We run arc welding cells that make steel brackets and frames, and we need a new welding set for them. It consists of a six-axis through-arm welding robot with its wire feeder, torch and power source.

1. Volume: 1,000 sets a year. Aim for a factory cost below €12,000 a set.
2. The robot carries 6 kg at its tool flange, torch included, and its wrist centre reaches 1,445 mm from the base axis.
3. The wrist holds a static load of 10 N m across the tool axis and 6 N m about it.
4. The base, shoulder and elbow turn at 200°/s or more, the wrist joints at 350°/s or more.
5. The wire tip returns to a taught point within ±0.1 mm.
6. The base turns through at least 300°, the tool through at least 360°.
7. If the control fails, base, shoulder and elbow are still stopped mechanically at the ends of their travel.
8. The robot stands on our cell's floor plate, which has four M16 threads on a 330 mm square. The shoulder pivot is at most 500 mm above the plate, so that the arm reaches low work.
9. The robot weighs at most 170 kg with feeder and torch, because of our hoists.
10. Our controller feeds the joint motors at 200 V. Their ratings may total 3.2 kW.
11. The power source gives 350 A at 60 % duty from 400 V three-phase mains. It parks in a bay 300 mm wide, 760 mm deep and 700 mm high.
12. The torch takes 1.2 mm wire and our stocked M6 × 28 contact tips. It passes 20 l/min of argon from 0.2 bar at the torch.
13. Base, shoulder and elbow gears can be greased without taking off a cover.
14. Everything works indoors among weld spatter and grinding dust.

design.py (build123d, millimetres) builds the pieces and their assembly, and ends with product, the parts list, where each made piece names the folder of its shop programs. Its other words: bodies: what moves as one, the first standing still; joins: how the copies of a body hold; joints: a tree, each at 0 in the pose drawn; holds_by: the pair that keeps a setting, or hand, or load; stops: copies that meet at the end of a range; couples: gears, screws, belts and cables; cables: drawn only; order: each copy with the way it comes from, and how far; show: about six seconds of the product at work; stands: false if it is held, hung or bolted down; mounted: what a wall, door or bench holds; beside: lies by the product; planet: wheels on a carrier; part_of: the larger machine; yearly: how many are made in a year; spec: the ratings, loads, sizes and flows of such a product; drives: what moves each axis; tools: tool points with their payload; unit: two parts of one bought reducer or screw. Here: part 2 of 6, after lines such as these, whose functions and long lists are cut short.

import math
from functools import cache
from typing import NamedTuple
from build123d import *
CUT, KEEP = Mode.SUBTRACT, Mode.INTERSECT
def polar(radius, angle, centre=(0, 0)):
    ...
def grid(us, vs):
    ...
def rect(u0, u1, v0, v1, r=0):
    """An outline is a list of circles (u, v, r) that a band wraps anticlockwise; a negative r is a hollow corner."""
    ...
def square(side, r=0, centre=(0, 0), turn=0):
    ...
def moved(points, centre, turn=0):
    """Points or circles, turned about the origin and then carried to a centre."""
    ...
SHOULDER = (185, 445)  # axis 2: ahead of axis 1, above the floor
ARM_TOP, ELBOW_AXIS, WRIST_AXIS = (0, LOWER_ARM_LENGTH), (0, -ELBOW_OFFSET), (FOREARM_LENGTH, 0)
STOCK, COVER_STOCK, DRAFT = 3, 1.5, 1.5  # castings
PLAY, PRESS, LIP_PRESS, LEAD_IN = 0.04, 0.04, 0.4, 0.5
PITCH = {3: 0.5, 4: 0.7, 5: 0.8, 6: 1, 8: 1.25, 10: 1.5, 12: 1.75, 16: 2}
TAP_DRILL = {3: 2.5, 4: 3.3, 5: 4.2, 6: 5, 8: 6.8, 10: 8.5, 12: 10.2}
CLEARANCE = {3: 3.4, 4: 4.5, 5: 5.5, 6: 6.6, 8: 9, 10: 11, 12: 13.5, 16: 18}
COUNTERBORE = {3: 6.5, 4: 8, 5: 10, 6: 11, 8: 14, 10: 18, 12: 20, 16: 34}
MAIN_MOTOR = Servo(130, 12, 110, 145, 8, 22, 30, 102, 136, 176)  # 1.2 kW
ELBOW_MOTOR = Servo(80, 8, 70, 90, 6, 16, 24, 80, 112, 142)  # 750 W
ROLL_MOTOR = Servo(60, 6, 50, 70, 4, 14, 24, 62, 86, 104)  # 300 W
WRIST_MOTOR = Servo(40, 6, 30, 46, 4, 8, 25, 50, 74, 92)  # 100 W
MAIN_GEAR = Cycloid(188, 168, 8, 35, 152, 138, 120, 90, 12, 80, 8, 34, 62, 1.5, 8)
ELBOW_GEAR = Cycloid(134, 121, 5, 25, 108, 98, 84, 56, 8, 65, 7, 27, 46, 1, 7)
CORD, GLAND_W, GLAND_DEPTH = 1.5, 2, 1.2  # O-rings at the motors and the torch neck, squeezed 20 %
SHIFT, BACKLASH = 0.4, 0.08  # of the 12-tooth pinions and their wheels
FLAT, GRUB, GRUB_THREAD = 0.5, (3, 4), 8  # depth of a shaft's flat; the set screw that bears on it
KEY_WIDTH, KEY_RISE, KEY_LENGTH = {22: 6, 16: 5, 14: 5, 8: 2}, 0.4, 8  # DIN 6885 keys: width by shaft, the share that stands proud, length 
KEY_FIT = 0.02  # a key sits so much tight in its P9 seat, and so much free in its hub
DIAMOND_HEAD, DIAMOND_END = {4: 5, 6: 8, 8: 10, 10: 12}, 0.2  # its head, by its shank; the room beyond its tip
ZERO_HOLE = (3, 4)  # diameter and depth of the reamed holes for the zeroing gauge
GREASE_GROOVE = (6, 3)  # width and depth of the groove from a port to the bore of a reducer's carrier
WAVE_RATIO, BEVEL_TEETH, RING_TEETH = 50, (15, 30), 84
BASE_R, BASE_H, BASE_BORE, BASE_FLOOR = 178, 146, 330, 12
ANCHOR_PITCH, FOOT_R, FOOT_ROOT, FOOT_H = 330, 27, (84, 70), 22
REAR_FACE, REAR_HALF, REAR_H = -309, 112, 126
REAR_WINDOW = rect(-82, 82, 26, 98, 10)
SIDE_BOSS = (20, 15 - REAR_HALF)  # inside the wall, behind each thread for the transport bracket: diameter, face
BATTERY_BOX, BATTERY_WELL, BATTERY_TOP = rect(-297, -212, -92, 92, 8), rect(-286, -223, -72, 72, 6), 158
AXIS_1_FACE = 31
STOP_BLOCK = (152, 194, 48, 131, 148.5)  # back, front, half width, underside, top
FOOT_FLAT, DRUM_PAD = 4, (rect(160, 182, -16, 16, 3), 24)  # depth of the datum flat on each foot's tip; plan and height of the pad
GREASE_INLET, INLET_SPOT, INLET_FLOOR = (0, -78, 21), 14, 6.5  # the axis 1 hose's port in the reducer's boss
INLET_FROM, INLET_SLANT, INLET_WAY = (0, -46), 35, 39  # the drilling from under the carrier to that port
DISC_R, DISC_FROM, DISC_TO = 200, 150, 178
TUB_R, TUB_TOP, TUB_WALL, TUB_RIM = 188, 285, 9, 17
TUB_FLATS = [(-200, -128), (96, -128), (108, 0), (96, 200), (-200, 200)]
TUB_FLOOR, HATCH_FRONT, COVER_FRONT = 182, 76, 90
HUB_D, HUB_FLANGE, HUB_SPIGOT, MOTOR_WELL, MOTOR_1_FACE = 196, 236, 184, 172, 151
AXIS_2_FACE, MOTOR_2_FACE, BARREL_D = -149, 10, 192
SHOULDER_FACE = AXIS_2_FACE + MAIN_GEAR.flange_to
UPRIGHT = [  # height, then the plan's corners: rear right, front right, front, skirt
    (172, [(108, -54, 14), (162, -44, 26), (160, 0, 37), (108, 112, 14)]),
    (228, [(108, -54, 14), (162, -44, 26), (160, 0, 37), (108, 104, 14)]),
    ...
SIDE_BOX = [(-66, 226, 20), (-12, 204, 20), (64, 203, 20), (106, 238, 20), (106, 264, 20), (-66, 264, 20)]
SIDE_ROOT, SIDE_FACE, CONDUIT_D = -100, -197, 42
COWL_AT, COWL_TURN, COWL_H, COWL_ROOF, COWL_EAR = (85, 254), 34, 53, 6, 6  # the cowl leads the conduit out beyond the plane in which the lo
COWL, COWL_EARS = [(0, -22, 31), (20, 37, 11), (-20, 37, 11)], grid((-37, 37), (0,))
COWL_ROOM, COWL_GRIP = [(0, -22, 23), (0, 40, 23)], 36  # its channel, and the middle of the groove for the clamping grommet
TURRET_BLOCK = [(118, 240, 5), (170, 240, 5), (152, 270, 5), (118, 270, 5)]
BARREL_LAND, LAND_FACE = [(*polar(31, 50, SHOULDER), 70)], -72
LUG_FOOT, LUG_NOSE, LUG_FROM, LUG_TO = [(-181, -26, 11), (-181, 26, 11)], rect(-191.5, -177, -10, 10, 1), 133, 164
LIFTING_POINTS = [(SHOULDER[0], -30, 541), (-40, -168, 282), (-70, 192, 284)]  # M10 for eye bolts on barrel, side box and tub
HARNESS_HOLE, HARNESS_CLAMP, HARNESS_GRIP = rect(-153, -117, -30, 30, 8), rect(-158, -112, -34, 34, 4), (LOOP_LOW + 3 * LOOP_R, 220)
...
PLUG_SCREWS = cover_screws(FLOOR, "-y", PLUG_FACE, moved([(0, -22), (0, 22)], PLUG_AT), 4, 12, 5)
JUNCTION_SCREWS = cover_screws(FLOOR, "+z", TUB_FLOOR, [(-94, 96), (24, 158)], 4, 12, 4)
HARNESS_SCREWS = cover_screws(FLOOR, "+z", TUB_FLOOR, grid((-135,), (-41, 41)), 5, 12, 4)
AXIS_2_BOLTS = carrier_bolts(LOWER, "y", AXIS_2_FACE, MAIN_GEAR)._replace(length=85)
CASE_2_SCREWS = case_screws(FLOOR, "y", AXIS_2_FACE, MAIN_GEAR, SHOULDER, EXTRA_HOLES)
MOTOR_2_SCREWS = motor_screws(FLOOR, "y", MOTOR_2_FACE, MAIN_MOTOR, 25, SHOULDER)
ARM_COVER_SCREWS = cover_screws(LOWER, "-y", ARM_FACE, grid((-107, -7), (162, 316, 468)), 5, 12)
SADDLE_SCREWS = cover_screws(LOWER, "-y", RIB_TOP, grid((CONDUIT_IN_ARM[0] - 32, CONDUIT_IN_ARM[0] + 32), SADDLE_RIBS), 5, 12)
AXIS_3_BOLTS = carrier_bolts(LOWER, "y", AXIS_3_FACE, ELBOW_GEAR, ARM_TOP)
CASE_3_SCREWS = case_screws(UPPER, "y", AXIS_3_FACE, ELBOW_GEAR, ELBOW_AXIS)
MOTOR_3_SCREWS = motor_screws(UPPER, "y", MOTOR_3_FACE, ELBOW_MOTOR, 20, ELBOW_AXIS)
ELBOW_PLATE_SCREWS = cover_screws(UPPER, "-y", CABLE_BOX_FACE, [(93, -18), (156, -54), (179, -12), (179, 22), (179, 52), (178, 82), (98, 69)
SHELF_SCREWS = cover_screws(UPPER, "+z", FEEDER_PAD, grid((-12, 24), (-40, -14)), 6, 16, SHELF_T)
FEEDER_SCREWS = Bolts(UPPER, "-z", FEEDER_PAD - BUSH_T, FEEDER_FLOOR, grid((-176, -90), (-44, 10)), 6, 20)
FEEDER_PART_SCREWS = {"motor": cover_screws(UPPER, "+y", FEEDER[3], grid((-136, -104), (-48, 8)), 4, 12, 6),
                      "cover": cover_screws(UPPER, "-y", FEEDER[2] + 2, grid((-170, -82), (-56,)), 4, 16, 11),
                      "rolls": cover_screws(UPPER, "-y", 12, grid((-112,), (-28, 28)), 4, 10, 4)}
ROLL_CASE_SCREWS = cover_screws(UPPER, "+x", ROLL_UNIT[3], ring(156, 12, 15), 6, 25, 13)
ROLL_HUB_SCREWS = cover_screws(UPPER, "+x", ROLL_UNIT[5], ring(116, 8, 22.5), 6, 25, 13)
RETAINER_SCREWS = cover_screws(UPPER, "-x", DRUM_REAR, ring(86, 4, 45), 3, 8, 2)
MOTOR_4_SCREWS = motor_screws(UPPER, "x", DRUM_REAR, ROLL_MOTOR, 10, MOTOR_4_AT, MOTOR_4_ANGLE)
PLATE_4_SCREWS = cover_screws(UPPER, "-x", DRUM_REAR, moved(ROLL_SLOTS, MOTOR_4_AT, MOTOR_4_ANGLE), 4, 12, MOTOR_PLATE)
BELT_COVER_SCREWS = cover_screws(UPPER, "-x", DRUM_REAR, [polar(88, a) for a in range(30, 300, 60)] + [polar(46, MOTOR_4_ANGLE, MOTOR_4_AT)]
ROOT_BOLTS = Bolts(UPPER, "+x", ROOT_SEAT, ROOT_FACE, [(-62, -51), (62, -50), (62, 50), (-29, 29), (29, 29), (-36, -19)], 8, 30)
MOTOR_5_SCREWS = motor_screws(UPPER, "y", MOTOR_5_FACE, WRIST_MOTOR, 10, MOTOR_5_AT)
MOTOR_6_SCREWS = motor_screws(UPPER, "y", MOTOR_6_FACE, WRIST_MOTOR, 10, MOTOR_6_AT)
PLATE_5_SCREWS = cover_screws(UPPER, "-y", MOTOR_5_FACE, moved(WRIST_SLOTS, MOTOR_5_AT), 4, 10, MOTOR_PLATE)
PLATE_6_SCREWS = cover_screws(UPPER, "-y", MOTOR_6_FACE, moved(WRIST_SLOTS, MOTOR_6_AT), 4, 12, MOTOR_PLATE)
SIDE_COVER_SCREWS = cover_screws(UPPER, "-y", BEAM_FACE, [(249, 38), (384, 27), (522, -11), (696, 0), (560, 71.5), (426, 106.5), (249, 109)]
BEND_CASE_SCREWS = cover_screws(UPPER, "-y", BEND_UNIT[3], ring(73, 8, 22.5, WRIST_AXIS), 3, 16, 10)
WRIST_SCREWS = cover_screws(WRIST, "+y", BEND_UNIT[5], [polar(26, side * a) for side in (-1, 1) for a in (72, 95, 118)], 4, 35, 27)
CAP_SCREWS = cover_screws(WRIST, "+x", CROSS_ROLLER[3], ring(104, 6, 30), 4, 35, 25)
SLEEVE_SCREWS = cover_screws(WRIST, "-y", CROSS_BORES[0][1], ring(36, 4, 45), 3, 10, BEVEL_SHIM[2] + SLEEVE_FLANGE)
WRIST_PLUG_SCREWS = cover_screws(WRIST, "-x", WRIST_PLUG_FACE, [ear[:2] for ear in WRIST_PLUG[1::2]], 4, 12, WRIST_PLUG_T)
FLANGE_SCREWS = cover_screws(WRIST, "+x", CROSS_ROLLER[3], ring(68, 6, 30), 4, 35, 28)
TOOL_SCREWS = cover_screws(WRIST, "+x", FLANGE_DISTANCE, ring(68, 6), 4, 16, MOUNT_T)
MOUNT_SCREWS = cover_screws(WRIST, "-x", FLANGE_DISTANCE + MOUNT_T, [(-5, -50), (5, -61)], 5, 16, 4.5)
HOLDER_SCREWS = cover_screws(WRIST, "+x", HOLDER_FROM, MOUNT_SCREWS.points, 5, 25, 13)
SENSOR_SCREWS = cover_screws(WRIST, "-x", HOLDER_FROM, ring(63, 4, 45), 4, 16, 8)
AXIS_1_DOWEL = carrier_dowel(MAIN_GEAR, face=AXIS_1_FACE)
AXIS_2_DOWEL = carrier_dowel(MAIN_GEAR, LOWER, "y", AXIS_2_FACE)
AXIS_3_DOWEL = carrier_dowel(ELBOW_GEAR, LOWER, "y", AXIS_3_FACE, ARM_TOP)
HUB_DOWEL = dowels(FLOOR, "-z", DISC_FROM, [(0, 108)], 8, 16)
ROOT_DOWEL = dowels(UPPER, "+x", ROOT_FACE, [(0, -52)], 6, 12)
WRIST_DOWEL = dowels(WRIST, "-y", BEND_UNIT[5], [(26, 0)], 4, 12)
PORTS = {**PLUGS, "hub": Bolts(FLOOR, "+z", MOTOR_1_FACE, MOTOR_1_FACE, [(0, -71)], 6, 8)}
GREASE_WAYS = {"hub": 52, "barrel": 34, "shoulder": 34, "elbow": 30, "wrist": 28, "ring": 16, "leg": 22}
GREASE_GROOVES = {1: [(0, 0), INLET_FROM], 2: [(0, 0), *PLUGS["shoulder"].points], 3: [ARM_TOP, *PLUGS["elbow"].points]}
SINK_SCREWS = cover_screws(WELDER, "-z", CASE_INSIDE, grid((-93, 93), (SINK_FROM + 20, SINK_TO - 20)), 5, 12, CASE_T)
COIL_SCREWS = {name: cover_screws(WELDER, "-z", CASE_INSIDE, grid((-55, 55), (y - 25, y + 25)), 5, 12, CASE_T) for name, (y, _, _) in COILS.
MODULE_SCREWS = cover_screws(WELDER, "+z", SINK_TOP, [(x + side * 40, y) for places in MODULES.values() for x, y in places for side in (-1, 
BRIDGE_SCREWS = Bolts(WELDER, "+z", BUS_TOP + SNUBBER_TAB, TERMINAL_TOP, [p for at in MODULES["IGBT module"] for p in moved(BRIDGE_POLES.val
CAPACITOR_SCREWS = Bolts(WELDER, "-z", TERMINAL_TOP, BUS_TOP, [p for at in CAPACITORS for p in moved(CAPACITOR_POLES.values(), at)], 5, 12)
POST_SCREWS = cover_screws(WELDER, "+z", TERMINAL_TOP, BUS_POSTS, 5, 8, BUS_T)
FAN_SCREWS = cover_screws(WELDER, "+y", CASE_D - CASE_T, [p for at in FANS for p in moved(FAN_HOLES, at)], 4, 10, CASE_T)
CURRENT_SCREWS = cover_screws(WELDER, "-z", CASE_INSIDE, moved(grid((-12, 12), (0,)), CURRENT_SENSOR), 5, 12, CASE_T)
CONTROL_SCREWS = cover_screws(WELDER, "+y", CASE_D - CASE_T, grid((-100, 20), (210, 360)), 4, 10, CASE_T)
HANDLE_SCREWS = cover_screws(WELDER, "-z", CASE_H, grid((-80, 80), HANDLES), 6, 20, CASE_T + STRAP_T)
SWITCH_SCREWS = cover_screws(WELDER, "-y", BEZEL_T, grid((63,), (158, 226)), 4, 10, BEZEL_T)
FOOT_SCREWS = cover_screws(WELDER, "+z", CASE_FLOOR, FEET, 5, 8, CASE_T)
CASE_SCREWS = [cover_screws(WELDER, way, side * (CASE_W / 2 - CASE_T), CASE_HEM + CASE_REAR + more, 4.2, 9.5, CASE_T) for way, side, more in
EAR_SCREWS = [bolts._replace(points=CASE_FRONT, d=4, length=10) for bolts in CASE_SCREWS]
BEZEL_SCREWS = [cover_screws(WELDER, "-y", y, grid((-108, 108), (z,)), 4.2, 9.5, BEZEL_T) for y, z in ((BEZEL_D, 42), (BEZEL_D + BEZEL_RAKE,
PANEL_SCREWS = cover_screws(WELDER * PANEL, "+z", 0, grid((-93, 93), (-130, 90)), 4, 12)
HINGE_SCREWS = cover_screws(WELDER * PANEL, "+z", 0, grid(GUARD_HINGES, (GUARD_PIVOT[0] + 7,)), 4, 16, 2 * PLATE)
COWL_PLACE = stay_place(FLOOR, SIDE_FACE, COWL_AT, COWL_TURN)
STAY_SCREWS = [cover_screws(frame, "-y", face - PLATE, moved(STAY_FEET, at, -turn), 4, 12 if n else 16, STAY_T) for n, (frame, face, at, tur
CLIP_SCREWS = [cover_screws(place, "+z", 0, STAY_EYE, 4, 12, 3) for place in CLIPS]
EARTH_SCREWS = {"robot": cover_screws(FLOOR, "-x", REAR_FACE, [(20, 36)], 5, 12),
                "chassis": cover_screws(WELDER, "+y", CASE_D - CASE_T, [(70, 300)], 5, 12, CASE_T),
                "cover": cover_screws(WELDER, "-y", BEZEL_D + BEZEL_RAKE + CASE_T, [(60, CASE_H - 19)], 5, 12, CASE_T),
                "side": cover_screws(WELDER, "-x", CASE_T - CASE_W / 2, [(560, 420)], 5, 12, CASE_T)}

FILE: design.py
SCREWS = [CONNECTOR_SCREWS, LID_SCREWS, BOARD_SCREWS, STOP_SCREWS, AXIS_1_BOLTS, CASE_1_SCREWS, MOTOR_1_SCREWS, HUB_BOLTS, LUG_SCREWS,
          TURRET_COVER_SCREWS, SIDE_PLATE_SCREWS, PLUG_SCREWS, JUNCTION_SCREWS, AXIS_2_BOLTS, CASE_2_SCREWS, MOTOR_2_SCREWS, ARM_COVER_SCREWS,
          AXIS_3_BOLTS, CASE_3_SCREWS, MOTOR_3_SCREWS, ELBOW_PLATE_SCREWS, SHELF_SCREWS, FEEDER_SCREWS, ROLL_CASE_SCREWS, ROLL_HUB_SCREWS,
          RETAINER_SCREWS, MOTOR_4_SCREWS, PLATE_4_SCREWS, BELT_COVER_SCREWS, ROOT_BOLTS, MOTOR_5_SCREWS, MOTOR_6_SCREWS, PLATE_5_SCREWS, PLATE_6_SCREWS,
          SIDE_COVER_SCREWS, BEND_CASE_SCREWS, WRIST_SCREWS, CAP_SCREWS, FLANGE_SCREWS, TOOL_SCREWS, MOUNT_SCREWS, HOLDER_SCREWS, SENSOR_SCREWS,
          *FEEDER_PART_SCREWS.values(), *STAY_SCREWS, *CLIP_SCREWS, SINK_SCREWS, *COIL_SCREWS.values(), MODULE_SCREWS, FAN_SCREWS, CONTROL_SCREWS, HANDLE_SCREWS, FOOT_SCREWS,
          *CASE_SCREWS, *BEZEL_SCREWS, PANEL_SCREWS, SWITCH_SCREWS, *EARTH_SCREWS.values(), TRUNK_SCREWS, SADDLE_SCREWS, CURRENT_SCREWS, *EAR_SCREWS, HINGE_SCREWS,
          GUARD_SCREWS, HARNESS_SCREWS, COWL_SCREWS, SLEEVE_SCREWS, WRIST_PLUG_SCREWS, BRIDGE_SCREWS, CAPACITOR_SCREWS, POST_SCREWS]


# ================================================================ Sketches and features
def spot(axis, level, u=0, v=0):
    """The point at a level along an axis; u and v are the other two coordinates, in the order x, y, z."""
    return Vector({"x": (level, u, v), "y": (u, level, v), "z": (u, v, level)}[axis[-1]])


def sign(way):
    return -1 if way[0] == "-" else 1


def corners(circles, inset=0):
    """Each corner of an outline: its centre, its radius, and the directions of the outward normal before and after it."""
    normals = [math.degrees(math.atan2(b[1] - a[1], b[0] - a[0]) - math.acos((a[2] - b[2]) / math.dist(a[:2], b[:2])))
               for a, b in zip(circles, [*circles[1:], circles[0]])]
    return [((u, v), r - inset, start, start + (end - start) % 360 - 360 * (r < 0))
            for (u, v, r), start, end in zip(circles, [normals[-1], *normals], normals)]


def sketch(circles, axis, level, inset=0):
    """The face inside an outline, square to an axis."""
    if len(circles) == 1:
        u, v, r = circles[0]
        return Face(Wire.make_circle(r - inset, Plane(spot(axis, level, u, v), z_dir=spot(axis, 1))))
    arcs = [[spot(axis, level, *polar(r, angle, centre)) for angle in (a, (a + b) / 2, b)] for centre, r, a, b in corners(circles, inset)]
    edges = []
    for arc, following in zip(arcs, [*arcs[1:], arcs[0]]):
        if (arc[0] - arc[2]).length > 1e-4:
            edges.append(Edge.make_three_point_arc(*arc))
        edges.append(Edge.make_line(arc[2], following[0]))
    return Face(Wire(edges))


def prism(circles, axis, a, b, mode=Mode.ADD, inset=0):
    """Extrudes an outline from level a to level b."""
    return extrude(sketch(circles, axis, a, inset), abs(b - a), dir=spot(axis, b - a).normalized(), mode=mode)


def block(x0, x1, y0, y1, z0, z1, mode=Mode.ADD):
    return prism(rect(x0, x1, y0, y1), "z", z0, z1, mode)


def rod(d, axis, a, b, points=((0, 0),), mode=Mode.ADD):
    """Extrudes a circle at each point."""
    return extrude([sketch([(*p, d / 2)], axis, a) for p in points], abs(b - a), dir=spot(axis, b - a).normalized(), mode=mode)


def bore(d, axis, a, b, points=((0, 0),)):
    return rod(d, axis, a, b, points, CUT)


def turned(profile, axis, at=(0, 0), mode=Mode.ADD):
    """Revolves a closed profile of (diameter, level) points."""
    face = Face(Wire.make_polygon([spot(axis, level, at[0] + d / 2, at[1]) for d, level in profile]))
    return revolve(face, Axis(spot(axis, 0, *at), spot(axis, 1)), mode=mode)


def tube(outside, inside, a, b, axis="z", at=(0, 0), mode=Mode.ADD):
    return turned([(inside, a), (outside, a), (outside, b), (inside, b)], axis, at, mode)


def stepped(start, *steps, bore=False):
    """The (diameter, level) points of a stepped shaft or bore, from steps of (diameter, end), with a lead-in at both ends."""
    points = [p for (d, end), begin in zip(steps, [start, *(end for _, end in steps)]) for p in ((d, begin), (d, end))]
    (first, _), (last, end), edge = points[0], points[-1], 2 * LEAD_IN * (1 if bore else -1)
    return [(first + edge, start), (first, start + LEAD_IN), *points[1:-1], (last, end - LEAD_IN), (last + edge, end)]


def lathed(outside, inside=None):
    """Revolves a piece about z from its outside and inside profiles."""
    return turned([*outside, *(inside or [(0, outside[0][1]), (0, outside[-1][1])])[::-1]], "z")


def seat(d, axis, mouth, floor, at=(0, 0)):
    """An H7 bore with a lead-in."""
    step = math.copysign(LEAD_IN, floor - mouth)
    return turned([(0, mouth), (d + 2 * LEAD_IN, mouth), (d, mouth + step), (d, floor), (0, floor)], axis, at, CUT)


def level_edges(shape, axis, level):
    along = spot(axis, 1)
    return [e for e in shape.edges() if all(abs((e @ t).dot(along) - level) < 1e-4 for t in (0, 0.3, 1))]


def pad(circles, axis, a, b, edge=0, draft=DRAFT, inset=0):
    """A drafted body, widest at level a, with its edge at level b rounded."""
    with BuildPart() as body:
        loft([sketch(circles, axis, a, inset), sketch(circles, axis, b, inset + abs(b - a) * math.tan(math.radians(draft)))], ruled=True)
        if edge:
            fillet(level_edges(body, axis, b), edge)
    return body.part


def flowing(rows, axis, inset=0, steps=3):
    """A smooth body through rows of (level, outline); the sections in between never overshoot the rows."""
    table = [[level, *(n for circle in circles for n in circle)] for level, circles in rows]
    rates = [[(q - p) / (b[0] - a[0]) for p, q in zip(a, b)] for a, b in zip(table, table[1:])]
    slopes = [rates[0], *([2 * p * q / (p + q) if p * q > 0 else 0 for p, q in zip(a, b)] for a, b in zip(rates, rates[1:])), rates[-1]]
    sections, count = [], steps * len(rates)
    for i in range(count + 1):
        level = table[0][0] + (table[-1][0] - table[0][0]) * i / count
        k = sum(row[0] <= level for row in table[1:-1])
        h = table[k + 1][0] - table[k][0]
        t = (level - table[k][0]) / h
        n = [(1 + 2 * t) * (1 - t) ** 2 * a + t * (1 - t) ** 2 * h * p + t * t * (3 - 2 * t) * b + t * t * (t - 1) * h * q
             for a, b, p, q in zip(table[k], table[k + 1], slopes[k], slopes[k + 1])]
        sections.append(sketch(list(zip(n[1::3], n[2::3], n[3::3])), axis, level, inset))
    with BuildPart() as body:
        loft(sections)
    return body.part


def creases(shape, hollow=False):
    """The edges at which two faces meet at an angle: all of them, or the inside corners only."""
    sides = {}
    for face in shape.faces():
        for edge in face.edges():
            sides.setdefault(edge, []).append(face.normal_at(edge @ 0.5))
    sharp = {edge: normals for edge, normals in sides.items() if len(normals) == 2 and normals[0].get_angle(normals[1]) > 12}
    return [edge for edge, (a, b) in sharp.items() if not hollow or a.cross(b).dot(edge % 0.5) < 0]


def blend(builder, radius, *bodies):
    """Adds bodies and fillets the inside corners where they meet the rest."""
    add(list(bodies))
    fillet([edge for edge in creases(builder.part, hollow=True) if any(body.distance_to(edge @ 0.5) < 0.01 for body in bodies)], radius)


def thread_depth(bolts):
    return bolts.length - abs(bolts.seat - bolts.face) + math.ceil(1.5 * PITCH[bolts.d])


def tapped(*patterns):
    """Tapped holes, with the tap drill going two pitches further."""
    holes = []
    for b in patterns:
        depth, core = thread_depth(b), TAP_DRILL[b.d]
        with BuildPart() as hole:
            turned([(0, LEAD_IN), (b.d, LEAD_IN), (b.d, -depth), (core, -depth), (core, -depth - 2 * PITCH[b.d]), (0, -depth - 2 * PITCH[b.d])], "z")
        holes += [facing(b.way, b.face, p) * hole.part for p in b.points]
    add(holes, mode=CUT)


def cleared(bolts, sink=0):
    """Clearance holes, counterbored by sink."""
    bore(CLEARANCE[bolts.d], bolts.way, bolts.seat, bolts.face, bolts.points)
    if sink:
        bore(COUNTERBORE[bolts.d], bolts.way, bolts.seat, bolts.seat + sign(bolts.way) * sink, bolts.points)


def dowel_depth(pins):
    return pins.length / 2 + 1


def dowelled(*patterns):
    """Reamed blind holes, on whichever side of the joint the piece lies."""
    for pins in patterns:
        bore(pins.d, pins.way, pins.face - dowel_depth(pins), pins.face + dowel_depth(pins), pins.points)


def head_holes(*patterns):
    """Reamed blind holes that take the heads of diamond pins and keep them captive."""
    for pins in patterns:
        bore(DIAMOND_HEAD[pins.d], pins.way, pins.face, pins.seat + sign(pins.way) * DIAMOND_END, pins.points)


def grease_groove(axis, way, face):
    width, depth = GREASE_GROOVE
    prism([(*p, width / 2) for p in GREASE_GROOVES[axis]], way, face, face - depth, CUT)


def facing(way, level, at=(0, 0)):
    """The place whose z points along way."""
    return Plane(spot(way, level, *at), x_dir=spot(way, 0, 1, 0), z_dir=spot(way, sign(way))).location


# With the lower arm upright, the forearm level and the wrist straight, a two-pin gauge goes into a hole on either side of each joint.
ZERO_MARKS = [  # angle about the axis, then for both pieces: the axis and its place in the piece, radius and level
    (90, ("Base", "+z", (0, 0), 174.5, 134), ("Turret", "+z", (0, 0), DISC_R, 164)),
    (-11, ("Turret", "+y", SHOULDER, 94.5, -106), ("Lower arm", "+y", (0, 0), 71, -160)),
    (-136, ("Lower arm", "+y", ARM_TOP, 58, -107), ("Elbow housing", "+y", ELBOW_AXIS, 70, -44)),
    (-60, ("Elbow housing", "+x", (0, 0), DRUM_D / 2, 196), ("Forearm hub", "+z", (0, 0), ROLL_HUB_D / 2, 216)),
    (95, ("Forearm", "+y", WRIST_AXIS, 52, -124), ("Wrist body", "+y", (0, 0), WRIST_HUB_D / 2, -100)),
    (45, ("Wrist body", "+x", (0, 0), WRIST_RING_D / 2, 54), ("Tool flange", "+z", (0, 0), FLANGE_D / 2, 91.5))]


def zero_places(piece):
    return [facing(way, 0, at) * Rot(0, 0, angle) * facing("+x", radius, (0, level)) for angle, *sides in ZERO_MARKS for name, way, at, radius, level in sides if name == piece]


def zero_holes(piece):
    d, depth = ZERO_HOLE
    add([place * Pos(0, 0, -depth) * Solid.make_cylinder(d / 2, 2 * depth) for place in zero_places(piece)], mode=CUT)


def toothed(module, teeth, shift=0, backlash=BACKLASH, dedendum=1.25):
    """The face of a 20 degree involute gear on z = 0, with a tooth on +x."""
    pitch, pressure = module * teeth / 2, math.radians(20)
    base, tip, root = pitch * math.cos(pressure), pitch + module * (1 + shift), pitch - module * (dedendum - shift)

    def half(r):
        roll = math.acos(min(base / r, 1))
        thick = module * (math.pi / 2 + 2 * shift * math.tan(pressure)) - backlash
        return math.degrees(thick / (2 * pitch) + math.tan(pressure) - pressure - math.tan(roll) + roll)

    foot, step, edges = max(root, base), 360 / teeth, []
    radii = [foot + (tip - foot) * share for share in (0, 0.08, 0.3, 0.6, 1)]
    for k in range(teeth):
        rising = [polar(r, k * step - half(r)) for r in radii]
        falling = [polar(r, k * step + half(r)) for r in radii[::-1]]
        a, b = k * step + half(foot), (k + 1) * step - half(foot)
        gap = [polar(foot, a), *[polar(root, a), polar(root, b)] * (root < foot), polar(foot, b)]
        edges += [Edge.make_spline(list(map(Vector, rising))), Edge.make_line(rising[-1], falling[0]),
                  Edge.make_spline(list(map(Vector, falling))), *map(Edge.make_line, gap, gap[1:])]
    return Face(Wire(edges))


# ================================================================ The castings' outsides, with their machining stock
@cache
def base_skin():
    root, root_r = FOOT_ROOT
    with BuildPart() as skin:
        add(pad([(0, 0, BASE_R)], "z", -STOCK, BASE_H + STOCK))
        blend(skin, 8, pad(rect(REAR_FACE - STOCK - 2, -100, -REAR_HALF, REAR_HALF, 12), "z", -STOCK, REAR_H, 7))
        blend(skin, 4, pad(BATTERY_BOX, "z", REAR_H - 5, BATTERY_TOP + STOCK))
        blend(skin, 5, *[pad([(x * root, y * root, root_r), (x * ANCHOR_PITCH / 2, y * ANCHOR_PITCH / 2, FOOT_R)], "z", -STOCK, FOOT_H + 2, 3)
                         for x, y in grid((-1, 1), (-1, 1))])
        add(pad(DRUM_PAD[0], "z", -STOCK, DRUM_PAD[1], 2))
    return skin.part


def tub_plan(level, inset=0, front=DISC_R):
    """The turret's tub from above: round behind, with flats at the plug and toward the upright."""
    with BuildSketch(Plane.XY.offset(level)) as plan:
        Circle(TUB_R - inset)
        add(sketch([(*p, 0) for p in TUB_FLATS], "z", 0) if not inset else Face(Wire.make_polygon(TUB_FLATS).offset_2d(-inset)), mode=KEEP)
        with Locations((front, 0)):
            Rectangle(2 * DISC_R, 2 * DISC_R, align=(Align.MAX, Align.CENTER), mode=KEEP)
        fillet([v for v in plan.vertices() if abs(v.Y) > 1], 10)
    return plan.sketch


@cache
def turret_skin():
    with BuildPart() as skin:
        turned([(0, DISC_FROM - STOCK), (2 * DISC_R, DISC_FROM - STOCK), (2 * DISC_R, DISC_TO), (0, DISC_TO + 10)], "z")
        fillet(level_edges(skin, "z", DISC_TO), 2.5)
        extrude(tub_plan(DISC_TO - 5), TUB_TOP - DISC_TO + 5)
        blend(skin, 5, flowing(UPRIGHT, "z"))
        with BuildPart(mode=Mode.PRIVATE) as barrel:
            turned([(0, SHOULDER_FACE - STOCK), (BARREL_D - 4, SHOULDER_FACE - STOCK), (BARREL_D + 2, MOTOR_2_FACE + STOCK), (0, MOTOR_2_FACE + STOCK)], "y", SHOULDER)
            fillet(level_edges(barrel, "y", MOTOR_2_FACE + STOCK), 12.5)
        blend(skin, 10, barrel.part)
        add(pad(SIDE_BOX, "y", SIDE_ROOT, SIDE_FACE - STOCK))
        add(pad(rect(-26, 72, DISC_TO - 6, DISC_TO + 30, 4), "y", -100, -184))
        blend(skin, 5, pad(TURRET_BLOCK, "y", -50, -136, 2))
        add(pad(TURRET_ANVIL, "y", ARM_PARTING + 16, ARM_PARTING - 16, 2))
        add([pad(BARREL_LAND, "y", 0, LAND_FACE, 2), pad(BARREL_LAND, "y", 0, 5, 4)])
        x, y, _ = LIFTING_POINTS[2]
        add(pad(rect(x - 15, x + 15, TUB_TOP - 34, TUB_TOP - 0.5, 4), "y", y - 30, y + 14, 2))
    return skin.part


def turret_cover_skin():
    foot, crown, top = DOME
    with BuildPart() as skin:
        extrude(tub_plan(TUB_TOP - COVER_STOCK, 1, COVER_FRONT), COVER_STOCK + COVER_T, taper=3)
        turned([(0, TUB_TOP + COVER_T), (foot, TUB_TOP + COVER_T), (crown, top), (0, top)], "z")
        fillet([*level_edges(skin, "z", top), *creases(skin.part, hollow=True)], 8)
    return skin.part


@cache
def cowl_skin():
    with BuildPart() as skin:
        add(pad(COWL, "z", -COVER_STOCK, COWL_H, 9))
        add(pad([(*p, 7) for p in COWL_EARS], "z", -COVER_STOCK, COWL_EAR + 1, 1.5))
    return skin.part


def buffer_place(x, y, z, slant, _):
    return Pos(x, y, z) * Rot(0, slant, 0)


@cache
def arm_skin():
    with BuildPart() as skin:
        add([pad(ARM_SIDE, "y", ARM_PARTING, ARM_PARTING + reach) for reach in (-100, 40)])
        prism(ARM_FRONT, "x", -150, 100, KEEP)
        fillet(creases(skin), ARM_EDGE)
        add([buffer_place(*buffer) * pad([(0, 0, 12)], "z", -20, 0, draft=0) for buffer in ARM_BUFFERS])
        add([buffer_place(*buffer) * pad([(0, 0, 12), (0, ARM_PARTING - buffer[1], 13)], "z", -20, 0, draft=0) for buffer in REAR_BUFFERS])
    return skin.part


@cache
def elbow_skin():
    rear, front = DRUM_REAR - STOCK, DRUM_FRONT + STOCK
    with BuildPart() as skin:
        rod(DRUM_D, "x", rear, front)
        blend(skin, 5, pad(CABLE_BOX, "y", 0, CABLE_BOX_FACE - STOCK, inset=-4.5))
        with BuildPart(mode=Mode.PRIVATE) as motor_box:
            prism([(-10, -113, 12), (*MOTOR_4_AT, MOTOR_BOX_R), (40, 20, 40)], "x", rear, front)
            add(pad(rect(0, MOTOR_BOX_FRONT, -200, 100, 10), "y", -40, 180), mode=KEEP)
            fillet(motor_box.faces().sort_by(Axis.X)[-1].edges(), 8)
        blend(skin, 5, motor_box.part)
        add([pad(LEG, "y", 0, LEG_FACE - STOCK, 5), pad(LEG, "y", 0, MOTOR_3_FACE + STOCK)])
        blend(skin, 5, pad(LEG_BLOCK, "y", LEG_FACE + 5, LEG_BLOCK_FACE, 3, inset=-1.3))
    return skin.part

@cache
def forearm_skin():
    with BuildPart() as skin:
        add([pad(BEAM, "y", BEAM_PARTING, BEAM_FACE - STOCK), pad(BEAM, "y", BEAM_PARTING, BEAM_INNER, 5)])
        add(flowing([(x, [(-128, low + 2, 2), (inner - r, low + r + (inner + 128) / 40, r), (inner - r, top - r - (inner + 128) / 40, r), (-128, top - 2, 2)])
                     for x, inner, low, top, r in HOOD], "x"))
        with BuildPart() as chin:
            prism(CHIN_PLAN, "z", -60, 36)
            add(pad(rect(200, 400, -43, 80, 10), "y", -140, 80), mode=KEEP)
            fillet(chin.faces().sort_by(Axis.Z)[0].edges(), 6)
        prism(ROOT_FLANGE, "x", ROOT_FACE - STOCK, ROOT_SEAT)
        add(pad(CHIN_RECESS, "y", BEAM_PARTING - 8, BEAM_PARTING - 4, 1.5, draft=35), mode=CUT)
    return skin.part


@cache
def side_cover_skin():
    with BuildPart() as skin:
        loft([sketch(BEAM, "y", level, inset) for level, inset in ((BEAM_FACE + COVER_STOCK, 0.6), (BEAM_FACE - 7, 1), (SIDE_COVER_TOP, SIDE_COVER_BEVEL))], ruled=True)
        fillet(level_edges(skin, "y", SIDE_COVER_TOP), 3)
        add(pad(BADGE_PANEL, "y", SIDE_COVER_TOP, SIDE_COVER_TOP - 4, 1.5, draft=30))
    return skin.part


@cache
def belt_cover_skin():
    with BuildPart() as skin:
        add(pad(BELT_COVER, "x", DRUM_REAR + COVER_STOCK, BELT_COVER_BACK, 3, draft=2))
        blend(skin, 3, pad([(0, 0, 72)], "x", BELT_COVER_BACK + 1, BELT_COVER_DOME, 10, draft=15))
        add(pad([(0, 0, CABLE_LINER[0] / 2 + 0.9)], "x", BELT_COVER_DOME - 1, BELT_COVER_DOME + COVER_T, draft=5), mode=CUT)
    return skin.part


@cache
def wrist_skin():
    outer, front = WRIST_HUB_FROM - 2, WRIST_FRONT + 2
    with BuildPart() as skin:
        prism([(0, 0, WRIST_HUB_D / 2), (front - 13, -40, 10), (front - 13, 22, 10)], "y", outer, WRIST_HUB_TO)
        fillet(level_edges(skin, "y", WRIST_HUB_TO), 6)
        faced("x", WRIST_PLUG_FACE - 2, -20, EVERYWHERE)
        with BuildPart() as housing:
            turned([(0, WRIST_REAR), (108, WRIST_REAR), (WRIST_RING_D, front - 8), (WRIST_RING_D, front), (0, front)], "x")
            fillet(level_edges(housing, "x", WRIST_REAR), 8)
    return skin.part


# ================================================================ Castings: the rooms that cores leave, then the machining
def gear_room(gear, motor, face, motor_face):
    """Profile of the cored grease room between a cycloidal reducer and its motor."""
    wide, narrow, step = gear.pilot - 2 * STOCK - 4, motor.circle - motor.screw - 10, face + gear.length + gear.face + 4
    return [(0, face + gear.flange_to - 10), (wide, face + gear.flange_to - 10), (wide, step), (narrow, step + 8), (narrow, motor_face - 16),
            (motor.pilot - 2 * STOCK, motor_face - 11), (motor.pilot - 2 * STOCK, motor_face + 20), (0, motor_face + 20)]


def gear_seats(gear, motor, axis, face, motor_face, at=(0, 0)):
    """The H7 pilots of a cycloidal reducer and of its motor, with the step for the motor's O-ring."""
    seat(gear.pilot, axis, face + gear.flange_to, face + gear.length + 2, at)
    bore(motor.pilot + 2 * GLAND_W, axis, motor_face, motor_face - GLAND_DEPTH, [at])
    seat(motor.pilot, axis, motor_face - GLAND_DEPTH, motor_face - 17, at)


def faced(axis, level, reach, circles):
    """Takes the stock off a face, inside an outline."""
    prism(circles, axis, level, level + reach, CUT)


EVERYWHERE = square(2000)


@cache
def base_room():
    with BuildPart() as room:
        turned([(0, AXIS_1_FACE + RECESS + STOCK), (136, AXIS_1_FACE + RECESS + STOCK), (190, BASE_FLOOR), (BASE_BORE, BASE_FLOOR), (BASE_BORE, BASE_H + 10), (0, BASE_H + 10)], "z")
        fillet(level_edges(room, "z", BASE_FLOOR), 6)
        block(STOP_BLOCK[0], BASE_R, -BASE_R, BASE_R, 0, BASE_H + STOCK + 1, CUT)
        prism(rect(12 - REAR_HALF, REAR_HALF - 12, BASE_FLOOR, REAR_H - 12, 10), "x", REAR_FACE + 18, -110)
        add([pad([(*p, SIDE_BOSS[0] / 2)], "y", SIDE_HOLES.face, SIDE_BOSS[1], 1) for p in SIDE_HOLES.points], mode=CUT)
        prism(REAR_WINDOW, "x", REAR_FACE - 12, REAR_FACE + 20)
        prism(BATTERY_WELL, "z", BOARD_AT[2], BATTERY_TOP + 10)
        prism([(x, y - math.copysign(20, y), r) for x, y, r in BATTERY_WELL], "z", REAR_H - 20, BOARD_AT[2])
    return room.part


INLET_DRILLING = Pos(*INLET_FROM, AXIS_1_FACE) * Rot(INLET_SLANT - 90, 0, 0)
FOOT_TIP = ANCHOR_PITCH / math.sqrt(2) + FOOT_R - FOOT_FLAT


def make_base():
    back, front, half, underside, _ = STOP_BLOCK
    with BuildPart() as base:
        add(base_skin())
        add(base_room(), mode=CUT)
        faced("z", 0, -10, EVERYWHERE)
        faced("z", BASE_H, 10, [(0, 0, BASE_R + 10)])
        faced("z", BATTERY_TOP, 10, EVERYWHERE)
        faced("x", REAR_FACE, -10, EVERYWHERE)
        faced("z", AXIS_1_FACE + RECESS, 10, [(0, 0, 80)])
        faced("z", underside, 30, rect(back - 2, front, -half, half))
        for turn in range(45, 360, 90):
            faced("z", 0, FOOT_H + 4, moved(rect(FOOT_TIP, FOOT_TIP + 10, -FOOT_R, FOOT_R), (0, 0), turn))
        bore(MAIN_GEAR.carrier, "z", AXIS_1_FACE + RECESS, AXIS_1_FACE)
        cleared(ANCHORS, 3)
        tapped(AXIS_1_BOLTS, CONNECTOR_SCREWS, LID_SCREWS, BOARD_SCREWS, STOP_SCREWS, TRUNK_SCREWS, GUARD_SCREWS, SIDE_HOLES, INLET_THREAD)
        dowelled(AXIS_1_DOWEL)
        grease_groove(1, "z", AXIS_1_FACE)
        bore(INLET_SPOT, "z", INLET_THREAD.face, AXIS_1_FACE + 10, INLET_THREAD.points)
        bore(TAP_DRILL[INLET_THREAD.d], "z", INLET_THREAD.face, INLET_FLOOR, INLET_THREAD.points)
        with Locations(INLET_DRILLING):
            Hole(TAP_DRILL[INLET_THREAD.d] / 2, INLET_WAY)
        zero_holes("Base")
    return base.part


HUB_TOP = DISC_FROM + 4
HUB_PROFILE = stepped(CASE_1_SCREWS.face, (HUB_D, HUB_BOLTS.seat), (HUB_FLANGE, DISC_FROM), (HUB_SPIGOT - 4 * PLAY, HUB_TOP))


def hub_skin():
    with BuildPart() as skin:
        add(pad([(0, 0, HUB_FLANGE / 2 + STOCK)], "z", HUB_TOP + STOCK, HUB_BOLTS.seat - STOCK, 2))
        blend(skin, 5, pad([(0, 0, HUB_D / 2 + STOCK + 2)], "z", HUB_BOLTS.seat, CASE_1_SCREWS.face - STOCK, 2))
    return skin.part


def hub_room():
    with BuildPart() as room:
        turned(gear_room(MAIN_GEAR, MAIN_MOTOR, AXIS_1_FACE, MOTOR_1_FACE), "z")
    return room.part


def grease_port(name):
    plug, depth = PORTS[name], GREASE_WAYS[name]
    tapped(plug)
    bore(TAP_DRILL[plug.d], plug.way, plug.face, plug.face - sign(plug.way) * depth, plug.points)
    bore(COUNTERBORE[plug.d], plug.way, plug.face, plug.face + sign(plug.way) * 8, plug.points)


def make_turret_hub():
    with BuildPart() as hub:
        lathed(HUB_PROFILE)
        add(hub_room(), mode=CUT)
        bore(MOTOR_WELL, "z", MOTOR_1_FACE, HUB_TOP)
        gear_seats(MAIN_GEAR, MAIN_MOTOR, "z", AXIS_1_FACE, MOTOR_1_FACE)
        tapped(CASE_1_SCREWS, MOTOR_1_SCREWS)
        cleared(HUB_BOLTS)
        dowelled(HUB_DOWEL)
        grease_port("hub")
    return hub.part


@cache
def turret_rooms():
    with BuildPart() as rooms:
        extrude(tub_plan(TUB_FLOOR, TUB_WALL), TUB_TOP - TUB_RIM - TUB_FLOOR)
        extrude(tub_plan(TUB_TOP - TUB_RIM, TUB_RIM, HATCH_FRONT), TUB_RIM + 5)
        with BuildPart():
            add(flowing(UPRIGHT, "z", TUB_WALL + 1))
            prism(EVERYWHERE, "z", TUB_FLOOR + 4, SHOULDER[1] - 70, KEEP)
            bore(MOTOR_WELL + 10, "y", -DISC_R, DISC_R, [SHOULDER])
        with BuildPart() as groove:
            tube(2 * DISC_R - 44, HUB_FLANGE + 2, DISC_FROM - 10, TUB_FLOOR - 15)
            fillet(level_edges(groove, "z", TUB_FLOOR - 15), 6)
            prism(LUG_FOOT, "z", DISC_FROM - 10, TUB_FLOOR, CUT, inset=-10)
        prism(rect(-36, 70, TUB_FLOOR + 4, TUB_TOP - 24, 10), "x", 80, 116)
        prism(SIDE_BOX, "y", SIDE_FACE + 15, PLUG_FACE + 17, inset=11)
        prism(SIDE_BOX, "y", SIDE_FACE - 10, SIDE_FACE + 15, inset=17)
        bore(30, "z", TUB_TOP - 34, TUB_TOP, [LIFTING_POINTS[1][:2]])
        rod(HUB_SPIGOT - 2 * STOCK, "z", DISC_FROM - 10, TUB_FLOOR + 1)
        prism(HARNESS_HOLE, "z", DISC_FROM - 10, TUB_FLOOR + 1)
        rod(PLUG_HOLE, "y", PLUG_FACE - 6, PLUG_FACE + 14, [PLUG_AT])
        turned(gear_room(MAIN_GEAR, MAIN_MOTOR, AXIS_2_FACE, MOTOR_2_FACE), "y", SHOULDER)
    return rooms.part


def make_turret():
    with BuildPart() as turret:
        add(turret_skin())
        add(turret_rooms(), mode=CUT)
        faced("z", DISC_FROM, -10, EVERYWHERE)
        faced("y", SIDE_FACE, -10, rect(-DISC_R, DISC_R, DISC_TO + 2, TUB_TOP + 10))
        faced("y", SHOULDER_FACE, -10, [(*SHOULDER, BARREL_D / 2 + 5)])
        faced("y", MOTOR_2_FACE, 40, [(*SHOULDER, MOTOR_WELL / 2)])
        gear_seats(MAIN_GEAR, MAIN_MOTOR, "y", AXIS_2_FACE, MOTOR_2_FACE, SHOULDER)
        seat(HUB_SPIGOT, "z", DISC_FROM, DISC_FROM + 6)
        tapped(HUB_BOLTS, LUG_SCREWS, TURRET_COVER_SCREWS, SIDE_PLATE_SCREWS, COWL_SCREWS, PLUG_SCREWS, JUNCTION_SCREWS, HARNESS_SCREWS, CASE_2_SCREWS, MOTOR_2_SCREWS, *LIFTING_HOLES)
        prism(LUG_FOOT, "z", DISC_FROM, LUG_TO, CUT)
        dowelled(HUB_DOWEL)
        zero_holes("Turret")
        grease_port("barrel")
        with Locations(LEAD_OUT):
            Cylinder(LEAD_HOLE / 2, 2 * (LEAD_WALL + 3), mode=CUT)
    return turret.part


def turret_cover_room():
    foot, crown, top = DOME
    with BuildPart() as room:
        turned([(0, TUB_TOP - COVER_STOCK), (foot - 5, TUB_TOP - COVER_STOCK), (crown - 6, top - COVER_T), (0, top - COVER_T)], "z")
        fillet(level_edges(room, "z", top - COVER_T), 4)
    return room.part


def make_turret_cover():
    with BuildPart() as cover:
        add(turret_cover_skin())
        add(turret_cover_room(), mode=CUT)
        faced("z", TUB_TOP, -10, EVERYWHERE)
        cleared(TURRET_COVER_SCREWS, COVER_SPOT)
    return cover.part


def cowl_room():
    return pad(COWL_ROOM, "z", -COVER_STOCK, COWL_H - COWL_ROOF, 3, draft=1)


COWL_GROOVE = rect(-MOUTH_SIDE / 2, MOUTH_SIDE / 2, COWL_GRIP - MOUTH_WALL / 2, COWL_GRIP + MOUTH_WALL / 2, 5.5)
COWL_HOLES = COWL_SCREWS._replace(way="+z", seat=COWL_EAR, face=0, points=COWL_EARS)


def make_conduit_cowl():
    """Its screws squeeze the grommet in its groove against the turret plate, and so round the conduit."""
    with BuildPart() as cowl:
        add(cowl_skin())
        add(cowl_room(), mode=CUT)
        faced("z", 0, -10, EVERYWHERE)
        prism(COWL_GROOVE, "z", 0, MOUTH_SIDE, CUT)
        cleared(COWL_HOLES, 3)
        with Locations([COWL_PLACE.inverse() * place for place in heads(STAY_SCREWS[0])]):
            Hole(CLEARANCE[4] / 2, STAY_SCREWS[0].length)
    return cowl.part


@cache
def arm_blank():
    """The lower arm with its ribbed cable channel."""
    with BuildPart() as arm:
        add(arm_skin())
        with BuildPart(mode=CUT) as channel:
            add(pad(CHANNEL, "y", ARM_FACE - 8, ARM_PARTING + 10, draft=2))
            prism(CHANNEL_DEPTH, "x", -150, 50, KEEP)
            fillet([e for e in creases(channel.part) if e.center().Y > ARM_FACE - 7 and e.bounding_box().size.X < 20], 6)
            for z in RIBS:
                add(pad(rect(-130, 20, z - RIB_T / 2 - 1, z + RIB_T / 2 + 1, 4), "y", ARM_PARTING, RIB_TOP, 2, draft=2), mode=CUT)
        fillet(arm.edges(Select.NEW), CHANNEL_LIP)
        add(pad(ARM_NOTCH, "y", ARM_FACE - 8, NOTCH_FLOOR, 6, draft=2), mode=CUT)
    return arm.part


def make_lower_arm():
    with BuildPart() as arm:
        add(arm_blank())
        faced("y", ARM_FACE, -10, EVERYWHERE)
        faced("y", AXIS_3_FACE + RECESS, 10, EVERYWHERE)
        bore(ARM_RELIEF, "y", AXIS_2_FACE + RECESS + 2, 0)
        faced("y", AXIS_2_FACE + RECESS, 5, [(0, 0, ARM_RELIEF / 2 - 4)])
        seat(MAIN_GEAR.carrier, "y", AXIS_2_FACE + RECESS, AXIS_2_FACE)
        seat(ELBOW_GEAR.carrier, "y", AXIS_3_FACE + RECESS, AXIS_3_FACE, ARM_TOP)
        tapped(AXIS_2_BOLTS, AXIS_3_BOLTS, ARM_COVER_SCREWS, SADDLE_SCREWS)
        dowelled(AXIS_2_DOWEL, AXIS_3_DOWEL)
        grease_port("shoulder")
        grease_port("elbow")
        grease_groove(2, "y", AXIS_2_FACE)
        grease_groove(3, "y", AXIS_3_FACE)
        zero_holes("Lower arm")
        for buffer in ARM_BUFFERS + REAR_BUFFERS:
            with Locations(buffer_place(*buffer)):
                Hole(BUFFER_STUD / 2, 2 * BUFFER_STUD)
                Hole(TAP_DRILL[BUFFER_STUD] / 2, 2 * BUFFER_STUD + 2)
    return arm.part


@cache
def elbow_rooms():
    flange, pilot, _, shoulder, _, _ = ROLL_UNIT
    with BuildPart() as rooms:
        turned([(0, DRUM_REAR - 10), (68, DRUM_REAR - 10), (68, DRUM_REAR + 15), (DRUM_D - 30, DRUM_REAR + 15), (DRUM_D - 22, DRUM_REAR + 19),
                (DRUM_D - 22, shoulder - 23), (DRUM_D - 30, shoulder - 19), (pilot - 2 * STOCK, shoulder - 19), (pilot - 2 * STOCK, shoulder + STOCK),
                (flange + 4, shoulder + STOCK), (flange + 4, DRUM_FRONT + 10), (0, DRUM_FRONT + 10)], "x")
        prism(square(ROLL_MOTOR.square + 8, 8, MOTOR_4_AT, MOTOR_4_ANGLE), "x", DRUM_REAR - 10, DRUM_REAR + ROLL_MOTOR.encoder_end + 2)
        prism(MOTOR_BOX_ROOM, "x", DRUM_REAR + 15, shoulder - 19)
        prism(square(48, 8, polar(92, MOTOR_4_ANGLE), MOTOR_4_ANGLE), "x", DRUM_REAR + 15, shoulder - 19)
        with BuildPart():
            prism(CABLE_BOX, "y", CABLE_BOX_FACE - 10, CABLE_BOX_FLOOR, inset=13)
            prism(MOTOR_BOX_ROOM, "x", shoulder - 19, MOTOR_BOX_FRONT - 12)
            bore(DRUM_D - 4, "x", DRUM_REAR, DRUM_FRONT)
        prism(rect(*DRUM_WINDOW, 8), "y", -DRUM_D / 2, -40)
        prism(CABLE_MOUTH, "y", CABLE_BOX_FACE - 10, CABLE_BOX_FACE + MOUTH_SIDE)
        rod(WIRE_HOLE[2], "x", DRUM_REAR - 10, DRUM_REAR + 20, [WIRE_HOLE[:2]])
        turned(gear_room(ELBOW_GEAR, ELBOW_MOTOR, AXIS_3_FACE, MOTOR_3_FACE), "y", ELBOW_AXIS)
        prism(LEG_ROOM, "y", LEG_FACE + 10, -12)
    return rooms.part


def make_elbow_housing():
    flange, pilot, _, shoulder, _, _ = ROLL_UNIT
    with BuildPart() as housing:
        add(elbow_skin())
        add(elbow_rooms(), mode=CUT)
        faced("x", DRUM_FRONT, 10, EVERYWHERE)
        faced("x", DRUM_REAR, -STOCK - 12, rect(-DRUM_D, DRUM_D, FEEDER_PAD, DRUM_D))
        faced("z", FEEDER_PAD, 30, rect(-60, DRUM_REAR, -DRUM_D, DRUM_D))
        faced("y", CABLE_BOX_FACE, -10, EVERYWHERE)
        faced("y", LEG_FACE, -10, [(*ELBOW_AXIS, ELBOW_GEAR.outside / 2 + 3)])
        faced("y", MOTOR_3_FACE, 10, [(*ELBOW_AXIS, MOTOR_3_PAD / 2)])
        faced("x", shoulder, 10, [(0, 0, flange / 2 + 1)])
        gear_seats(ELBOW_GEAR, ELBOW_MOTOR, "y", AXIS_3_FACE, MOTOR_3_FACE, ELBOW_AXIS)
        seat(pilot, "x", shoulder, shoulder - 20)
        seat(ROLL_BEARING[1], "x", DRUM_REAR, DRUM_REAR + ROLL_BEARING[2])
        bore(ROLL_BEARING[1] - 4, "x", DRUM_REAR, DRUM_REAR + 16)
        bore(MOTOR_3_HOLE[2], "y", -14, 5, [MOTOR_3_HOLE[:2]])
        tapped(CASE_3_SCREWS, MOTOR_3_SCREWS, ELBOW_PLATE_SCREWS, SHELF_SCREWS, ROLL_CASE_SCREWS, RETAINER_SCREWS, PLATE_4_SCREWS, BELT_COVER_SCREWS)
        grease_port("leg")
        zero_holes("Elbow housing")
    return housing.part


def plate_seat(centre):
    return rect(centre[0] - 41, centre[0] + 41, centre[1] - 26, centre[1] + 26, 8)


@cache
def forearm_rooms():
    with BuildPart() as rooms:
        prism(BEAM, "y", BEAM_FACE - 10, BEND_UNIT[3] - 2, inset=BEAM_RIM)
        block(200, MOTOR_5_AT[0] + 44, MOTOR_5_FACE - 2, 0, 0, 130, CUT)
        block(200, MOTOR_6_AT[0] + 39, MOTOR_6_FACE - 2, 0, 0, 130, CUT)
        for centre in (MOTOR_5_AT, MOTOR_6_AT):
            prism(square(WRIST_MOTOR.square + 8, 6, centre), "y", BEAM_FACE, -39)
        prism(GALLERY, "y", BEAM_PARTING - 3, -36)
        for room in (HOOD_ROOM, ROOT_ROOM):
            loft([sketch(outline, "x", x) for x, outline in room])
        prism(WIRE_WAY, "x", ROOT_SEAT, MOTOR_6_AT[0] + 4)
        prism(MOUTH, "x", ROOT_SEAT, 470)
        prism(CHIN_ROOM, "z", -29, 56)
        rod(ROLL_BORE, "x", ROOT_FACE - 10, ROOT_SEAT + 1)
        rod(BEND_UNIT[1] - 2 * STOCK, "y", BEAM_FACE, BEAM_INNER + 1, [WRIST_AXIS])
    return rooms.part


def make_forearm():
    flange, pilot, _, shoulder, _, _ = BEND_UNIT
    with BuildPart() as forearm:
        add(forearm_skin())
        add(forearm_rooms(), mode=CUT)
        faced("x", ROOT_FACE, -10, EVERYWHERE)
        faced("y", BEAM_FACE, -10, EVERYWHERE)
        faced("y", MOTOR_5_FACE, -20, plate_seat(MOTOR_5_AT))
        faced("y", MOTOR_6_FACE, -10, plate_seat(MOTOR_6_AT))
        faced("y", shoulder, -10, [(*WRIST_AXIS, flange / 2 + 0.5)])
        seat(pilot, "y", shoulder, BEAM_INNER + 1, WRIST_AXIS)
        seat(ROLL_HUB_SPIGOT, "x", ROOT_FACE, ROOT_FACE + 4)
        cleared(ROOT_BOLTS)
        tapped(PLATE_5_SCREWS, PLATE_6_SCREWS, SIDE_COVER_SCREWS, BEND_CASE_SCREWS, DRESS_HOLES["Forearm"])
        dowelled(ROOT_DOWEL)
        zero_holes("Forearm")
    return forearm.part


def side_cover_room():
    ceiling = SIDE_COVER_TOP + SIDE_COVER_WALL
    with BuildPart() as room:
        loft([sketch(BEAM, "y", BEAM_FACE + 2, BEAM_RIM), sketch(BEAM, "y", ceiling, SIDE_COVER_BEVEL + 2)], ruled=True)
        fillet(level_edges(room, "y", ceiling), 2)
    return room.part


def make_side_cover():
    with BuildPart() as cover:
        add(side_cover_skin())
        add(side_cover_room(), mode=CUT)
        faced("y", BEAM_FACE, 10, EVERYWHERE)
        cleared(SIDE_COVER_SCREWS, 30)
    return cover.part


def belt_cover_room():
    with BuildPart() as room:
        add(pad(BELT_COVER, "x", DRUM_REAR + 2, BELT_COVER_BACK + COVER_T, 2, draft=2, inset=COVER_T))
        add(pad([(0, 0, 68)], "x", BELT_COVER_BACK + COVER_T, BELT_COVER_DOME + COVER_T, 6, draft=15))
        for y, z in BELT_COVER_SCREWS.points:
            prism([(y, z, 5.5), (*polar(12, math.degrees(math.atan2(z, y)), (y, z)), 7)], "x", BELT_COVER_BACK, DRUM_REAR + 3, CUT)
    return room.part


def make_belt_cover():
    with BuildPart() as cover:
        add(belt_cover_skin())
        add(belt_cover_room(), mode=CUT)
        faced("x", DRUM_REAR, 10, EVERYWHERE)
        cleared(BELT_COVER_SCREWS, 10)
    return cover.part


@cache
def wrist_rooms():
    with BuildPart() as rooms:
        turned([(0, WRIST_REAR - 6), (48, WRIST_REAR - 6), (48, RING_GEAR[0]), (82, RING_GEAR[0]), (82, WRIST_FRONT + 10), (0, WRIST_FRONT + 10)], "x")
        rod(BEVEL_ROOM - 4, "x", -WRIST_HUB_D / 2 - 8, BEVEL_BACK - 2, [OFFSET_SHAFT])
    return rooms.part

def make_wrist_body():
    floor = RING_GEAR[0] - 2
    with BuildPart() as body:
        add(wrist_skin())
        add(wrist_rooms(), mode=CUT)
        faced("x", WRIST_FRONT, 10, EVERYWHERE)
        faced("y", WRIST_HUB_FROM, -10, EVERYWHERE)
        seat(CROSS_ROLLER[2], "x", WRIST_FRONT, CROSS_ROLLER[3])
        bore(RING_TEETH + 4, "x", WRIST_FRONT, floor)
        seat(REAR_SEAL[1], "x", floor, floor - REAR_SEAL[2])
        faced("x", WRIST_PLUG_FACE, -20, EVERYWHERE)
        bore(BEVEL_ROOM + 2 * GLAND_W, "x", WRIST_PLUG_FACE, WRIST_PLUG_FACE + GLAND_DEPTH, [OFFSET_SHAFT])
        seat(BEVEL_ROOM, "x", WRIST_PLUG_FACE + GLAND_DEPTH, BEVEL_BACK, OFFSET_SHAFT)
        seat(ECCENTRIC[0], "x", *ECCENTRIC[1:], ECCENTRIC_AT)
        bore(PINION_ROOM, "x", ECCENTRIC[2], WRIST_FRONT, [OFFSET_SHAFT])
        bore(LOCK_SCREW[0], "z", 0, LOCK_MOUTH, LOCK_AT)
        bore(CLEARANCE[LOCK_SCREW[0]], "z", LOCK_MOUTH, LOCK_SPOT[1], LOCK_AT)
        bore(LOCK_SPOT[0], "z", LOCK_SPOT[1], WRIST_HUB_D, LOCK_AT)
        seat(BEND_UNIT[2], "y", WRIST_HUB_FROM, BEND_UNIT[5])
        for d, end in CROSS_BORES[::2]:
            bore(d, "y", WRIST_HUB_FROM, end)
        seat(CROSS_BORES[1][0], "y", SLEEVE_SCREWS.face, CROSS_BORES[1][1])
        cleared(WRIST_SCREWS, 56)
        tapped(CAP_SCREWS, SLEEVE_SCREWS, WRIST_PLUG_SCREWS, DRESS_HOLES["Wrist body"])
        dowelled(WRIST_DOWEL)
        grease_port("wrist")
        grease_port("ring")
        zero_holes("Wrist body")
    return body.part


# ================================================================ Gears, shafts and turned pieces; each is built about z
def flat(d, a, b):
    block(d / 2 - FLAT, d, -d, d, a, b, CUT)


def grub_hole(shaft, outside, level, axis="x"):
    """A tapped hole for a set screw: along x it bears on the shaft's flat or key, along y on its round."""
    bore(GRUB[0], axis, 0, outside / 2 + 1, [(0, level)])
    if outside / 2 > shaft / 2 + GRUB_THREAD:
        bore(CLEARANCE[GRUB[0]], axis, shaft / 2 + GRUB_THREAD, outside / 2 + 1, [(0, level)])


def grub_place(tip, level, way="+x"):
    return facing(way, tip + GRUB[1], (0, level))


def key_top(shaft):
    return shaft / 2 + KEY_RISE * KEY_WIDTH[shaft]


def key_outline(shaft, level):
    r = KEY_WIDTH[shaft] / 2
    return [(0, level + side * (KEY_LENGTH / 2 - r), r) for side in (-1, 1)]


def key_seat(shaft, level):
    prism(key_outline(shaft, level), "x", key_top(shaft) - KEY_WIDTH[shaft], shaft, CUT, KEY_FIT / 2)


def keyway_size(shaft):
    """Its width, and how far its floor lies from the axis."""
    return KEY_WIDTH[shaft] + KEY_FIT, key_top(shaft) + 0.2
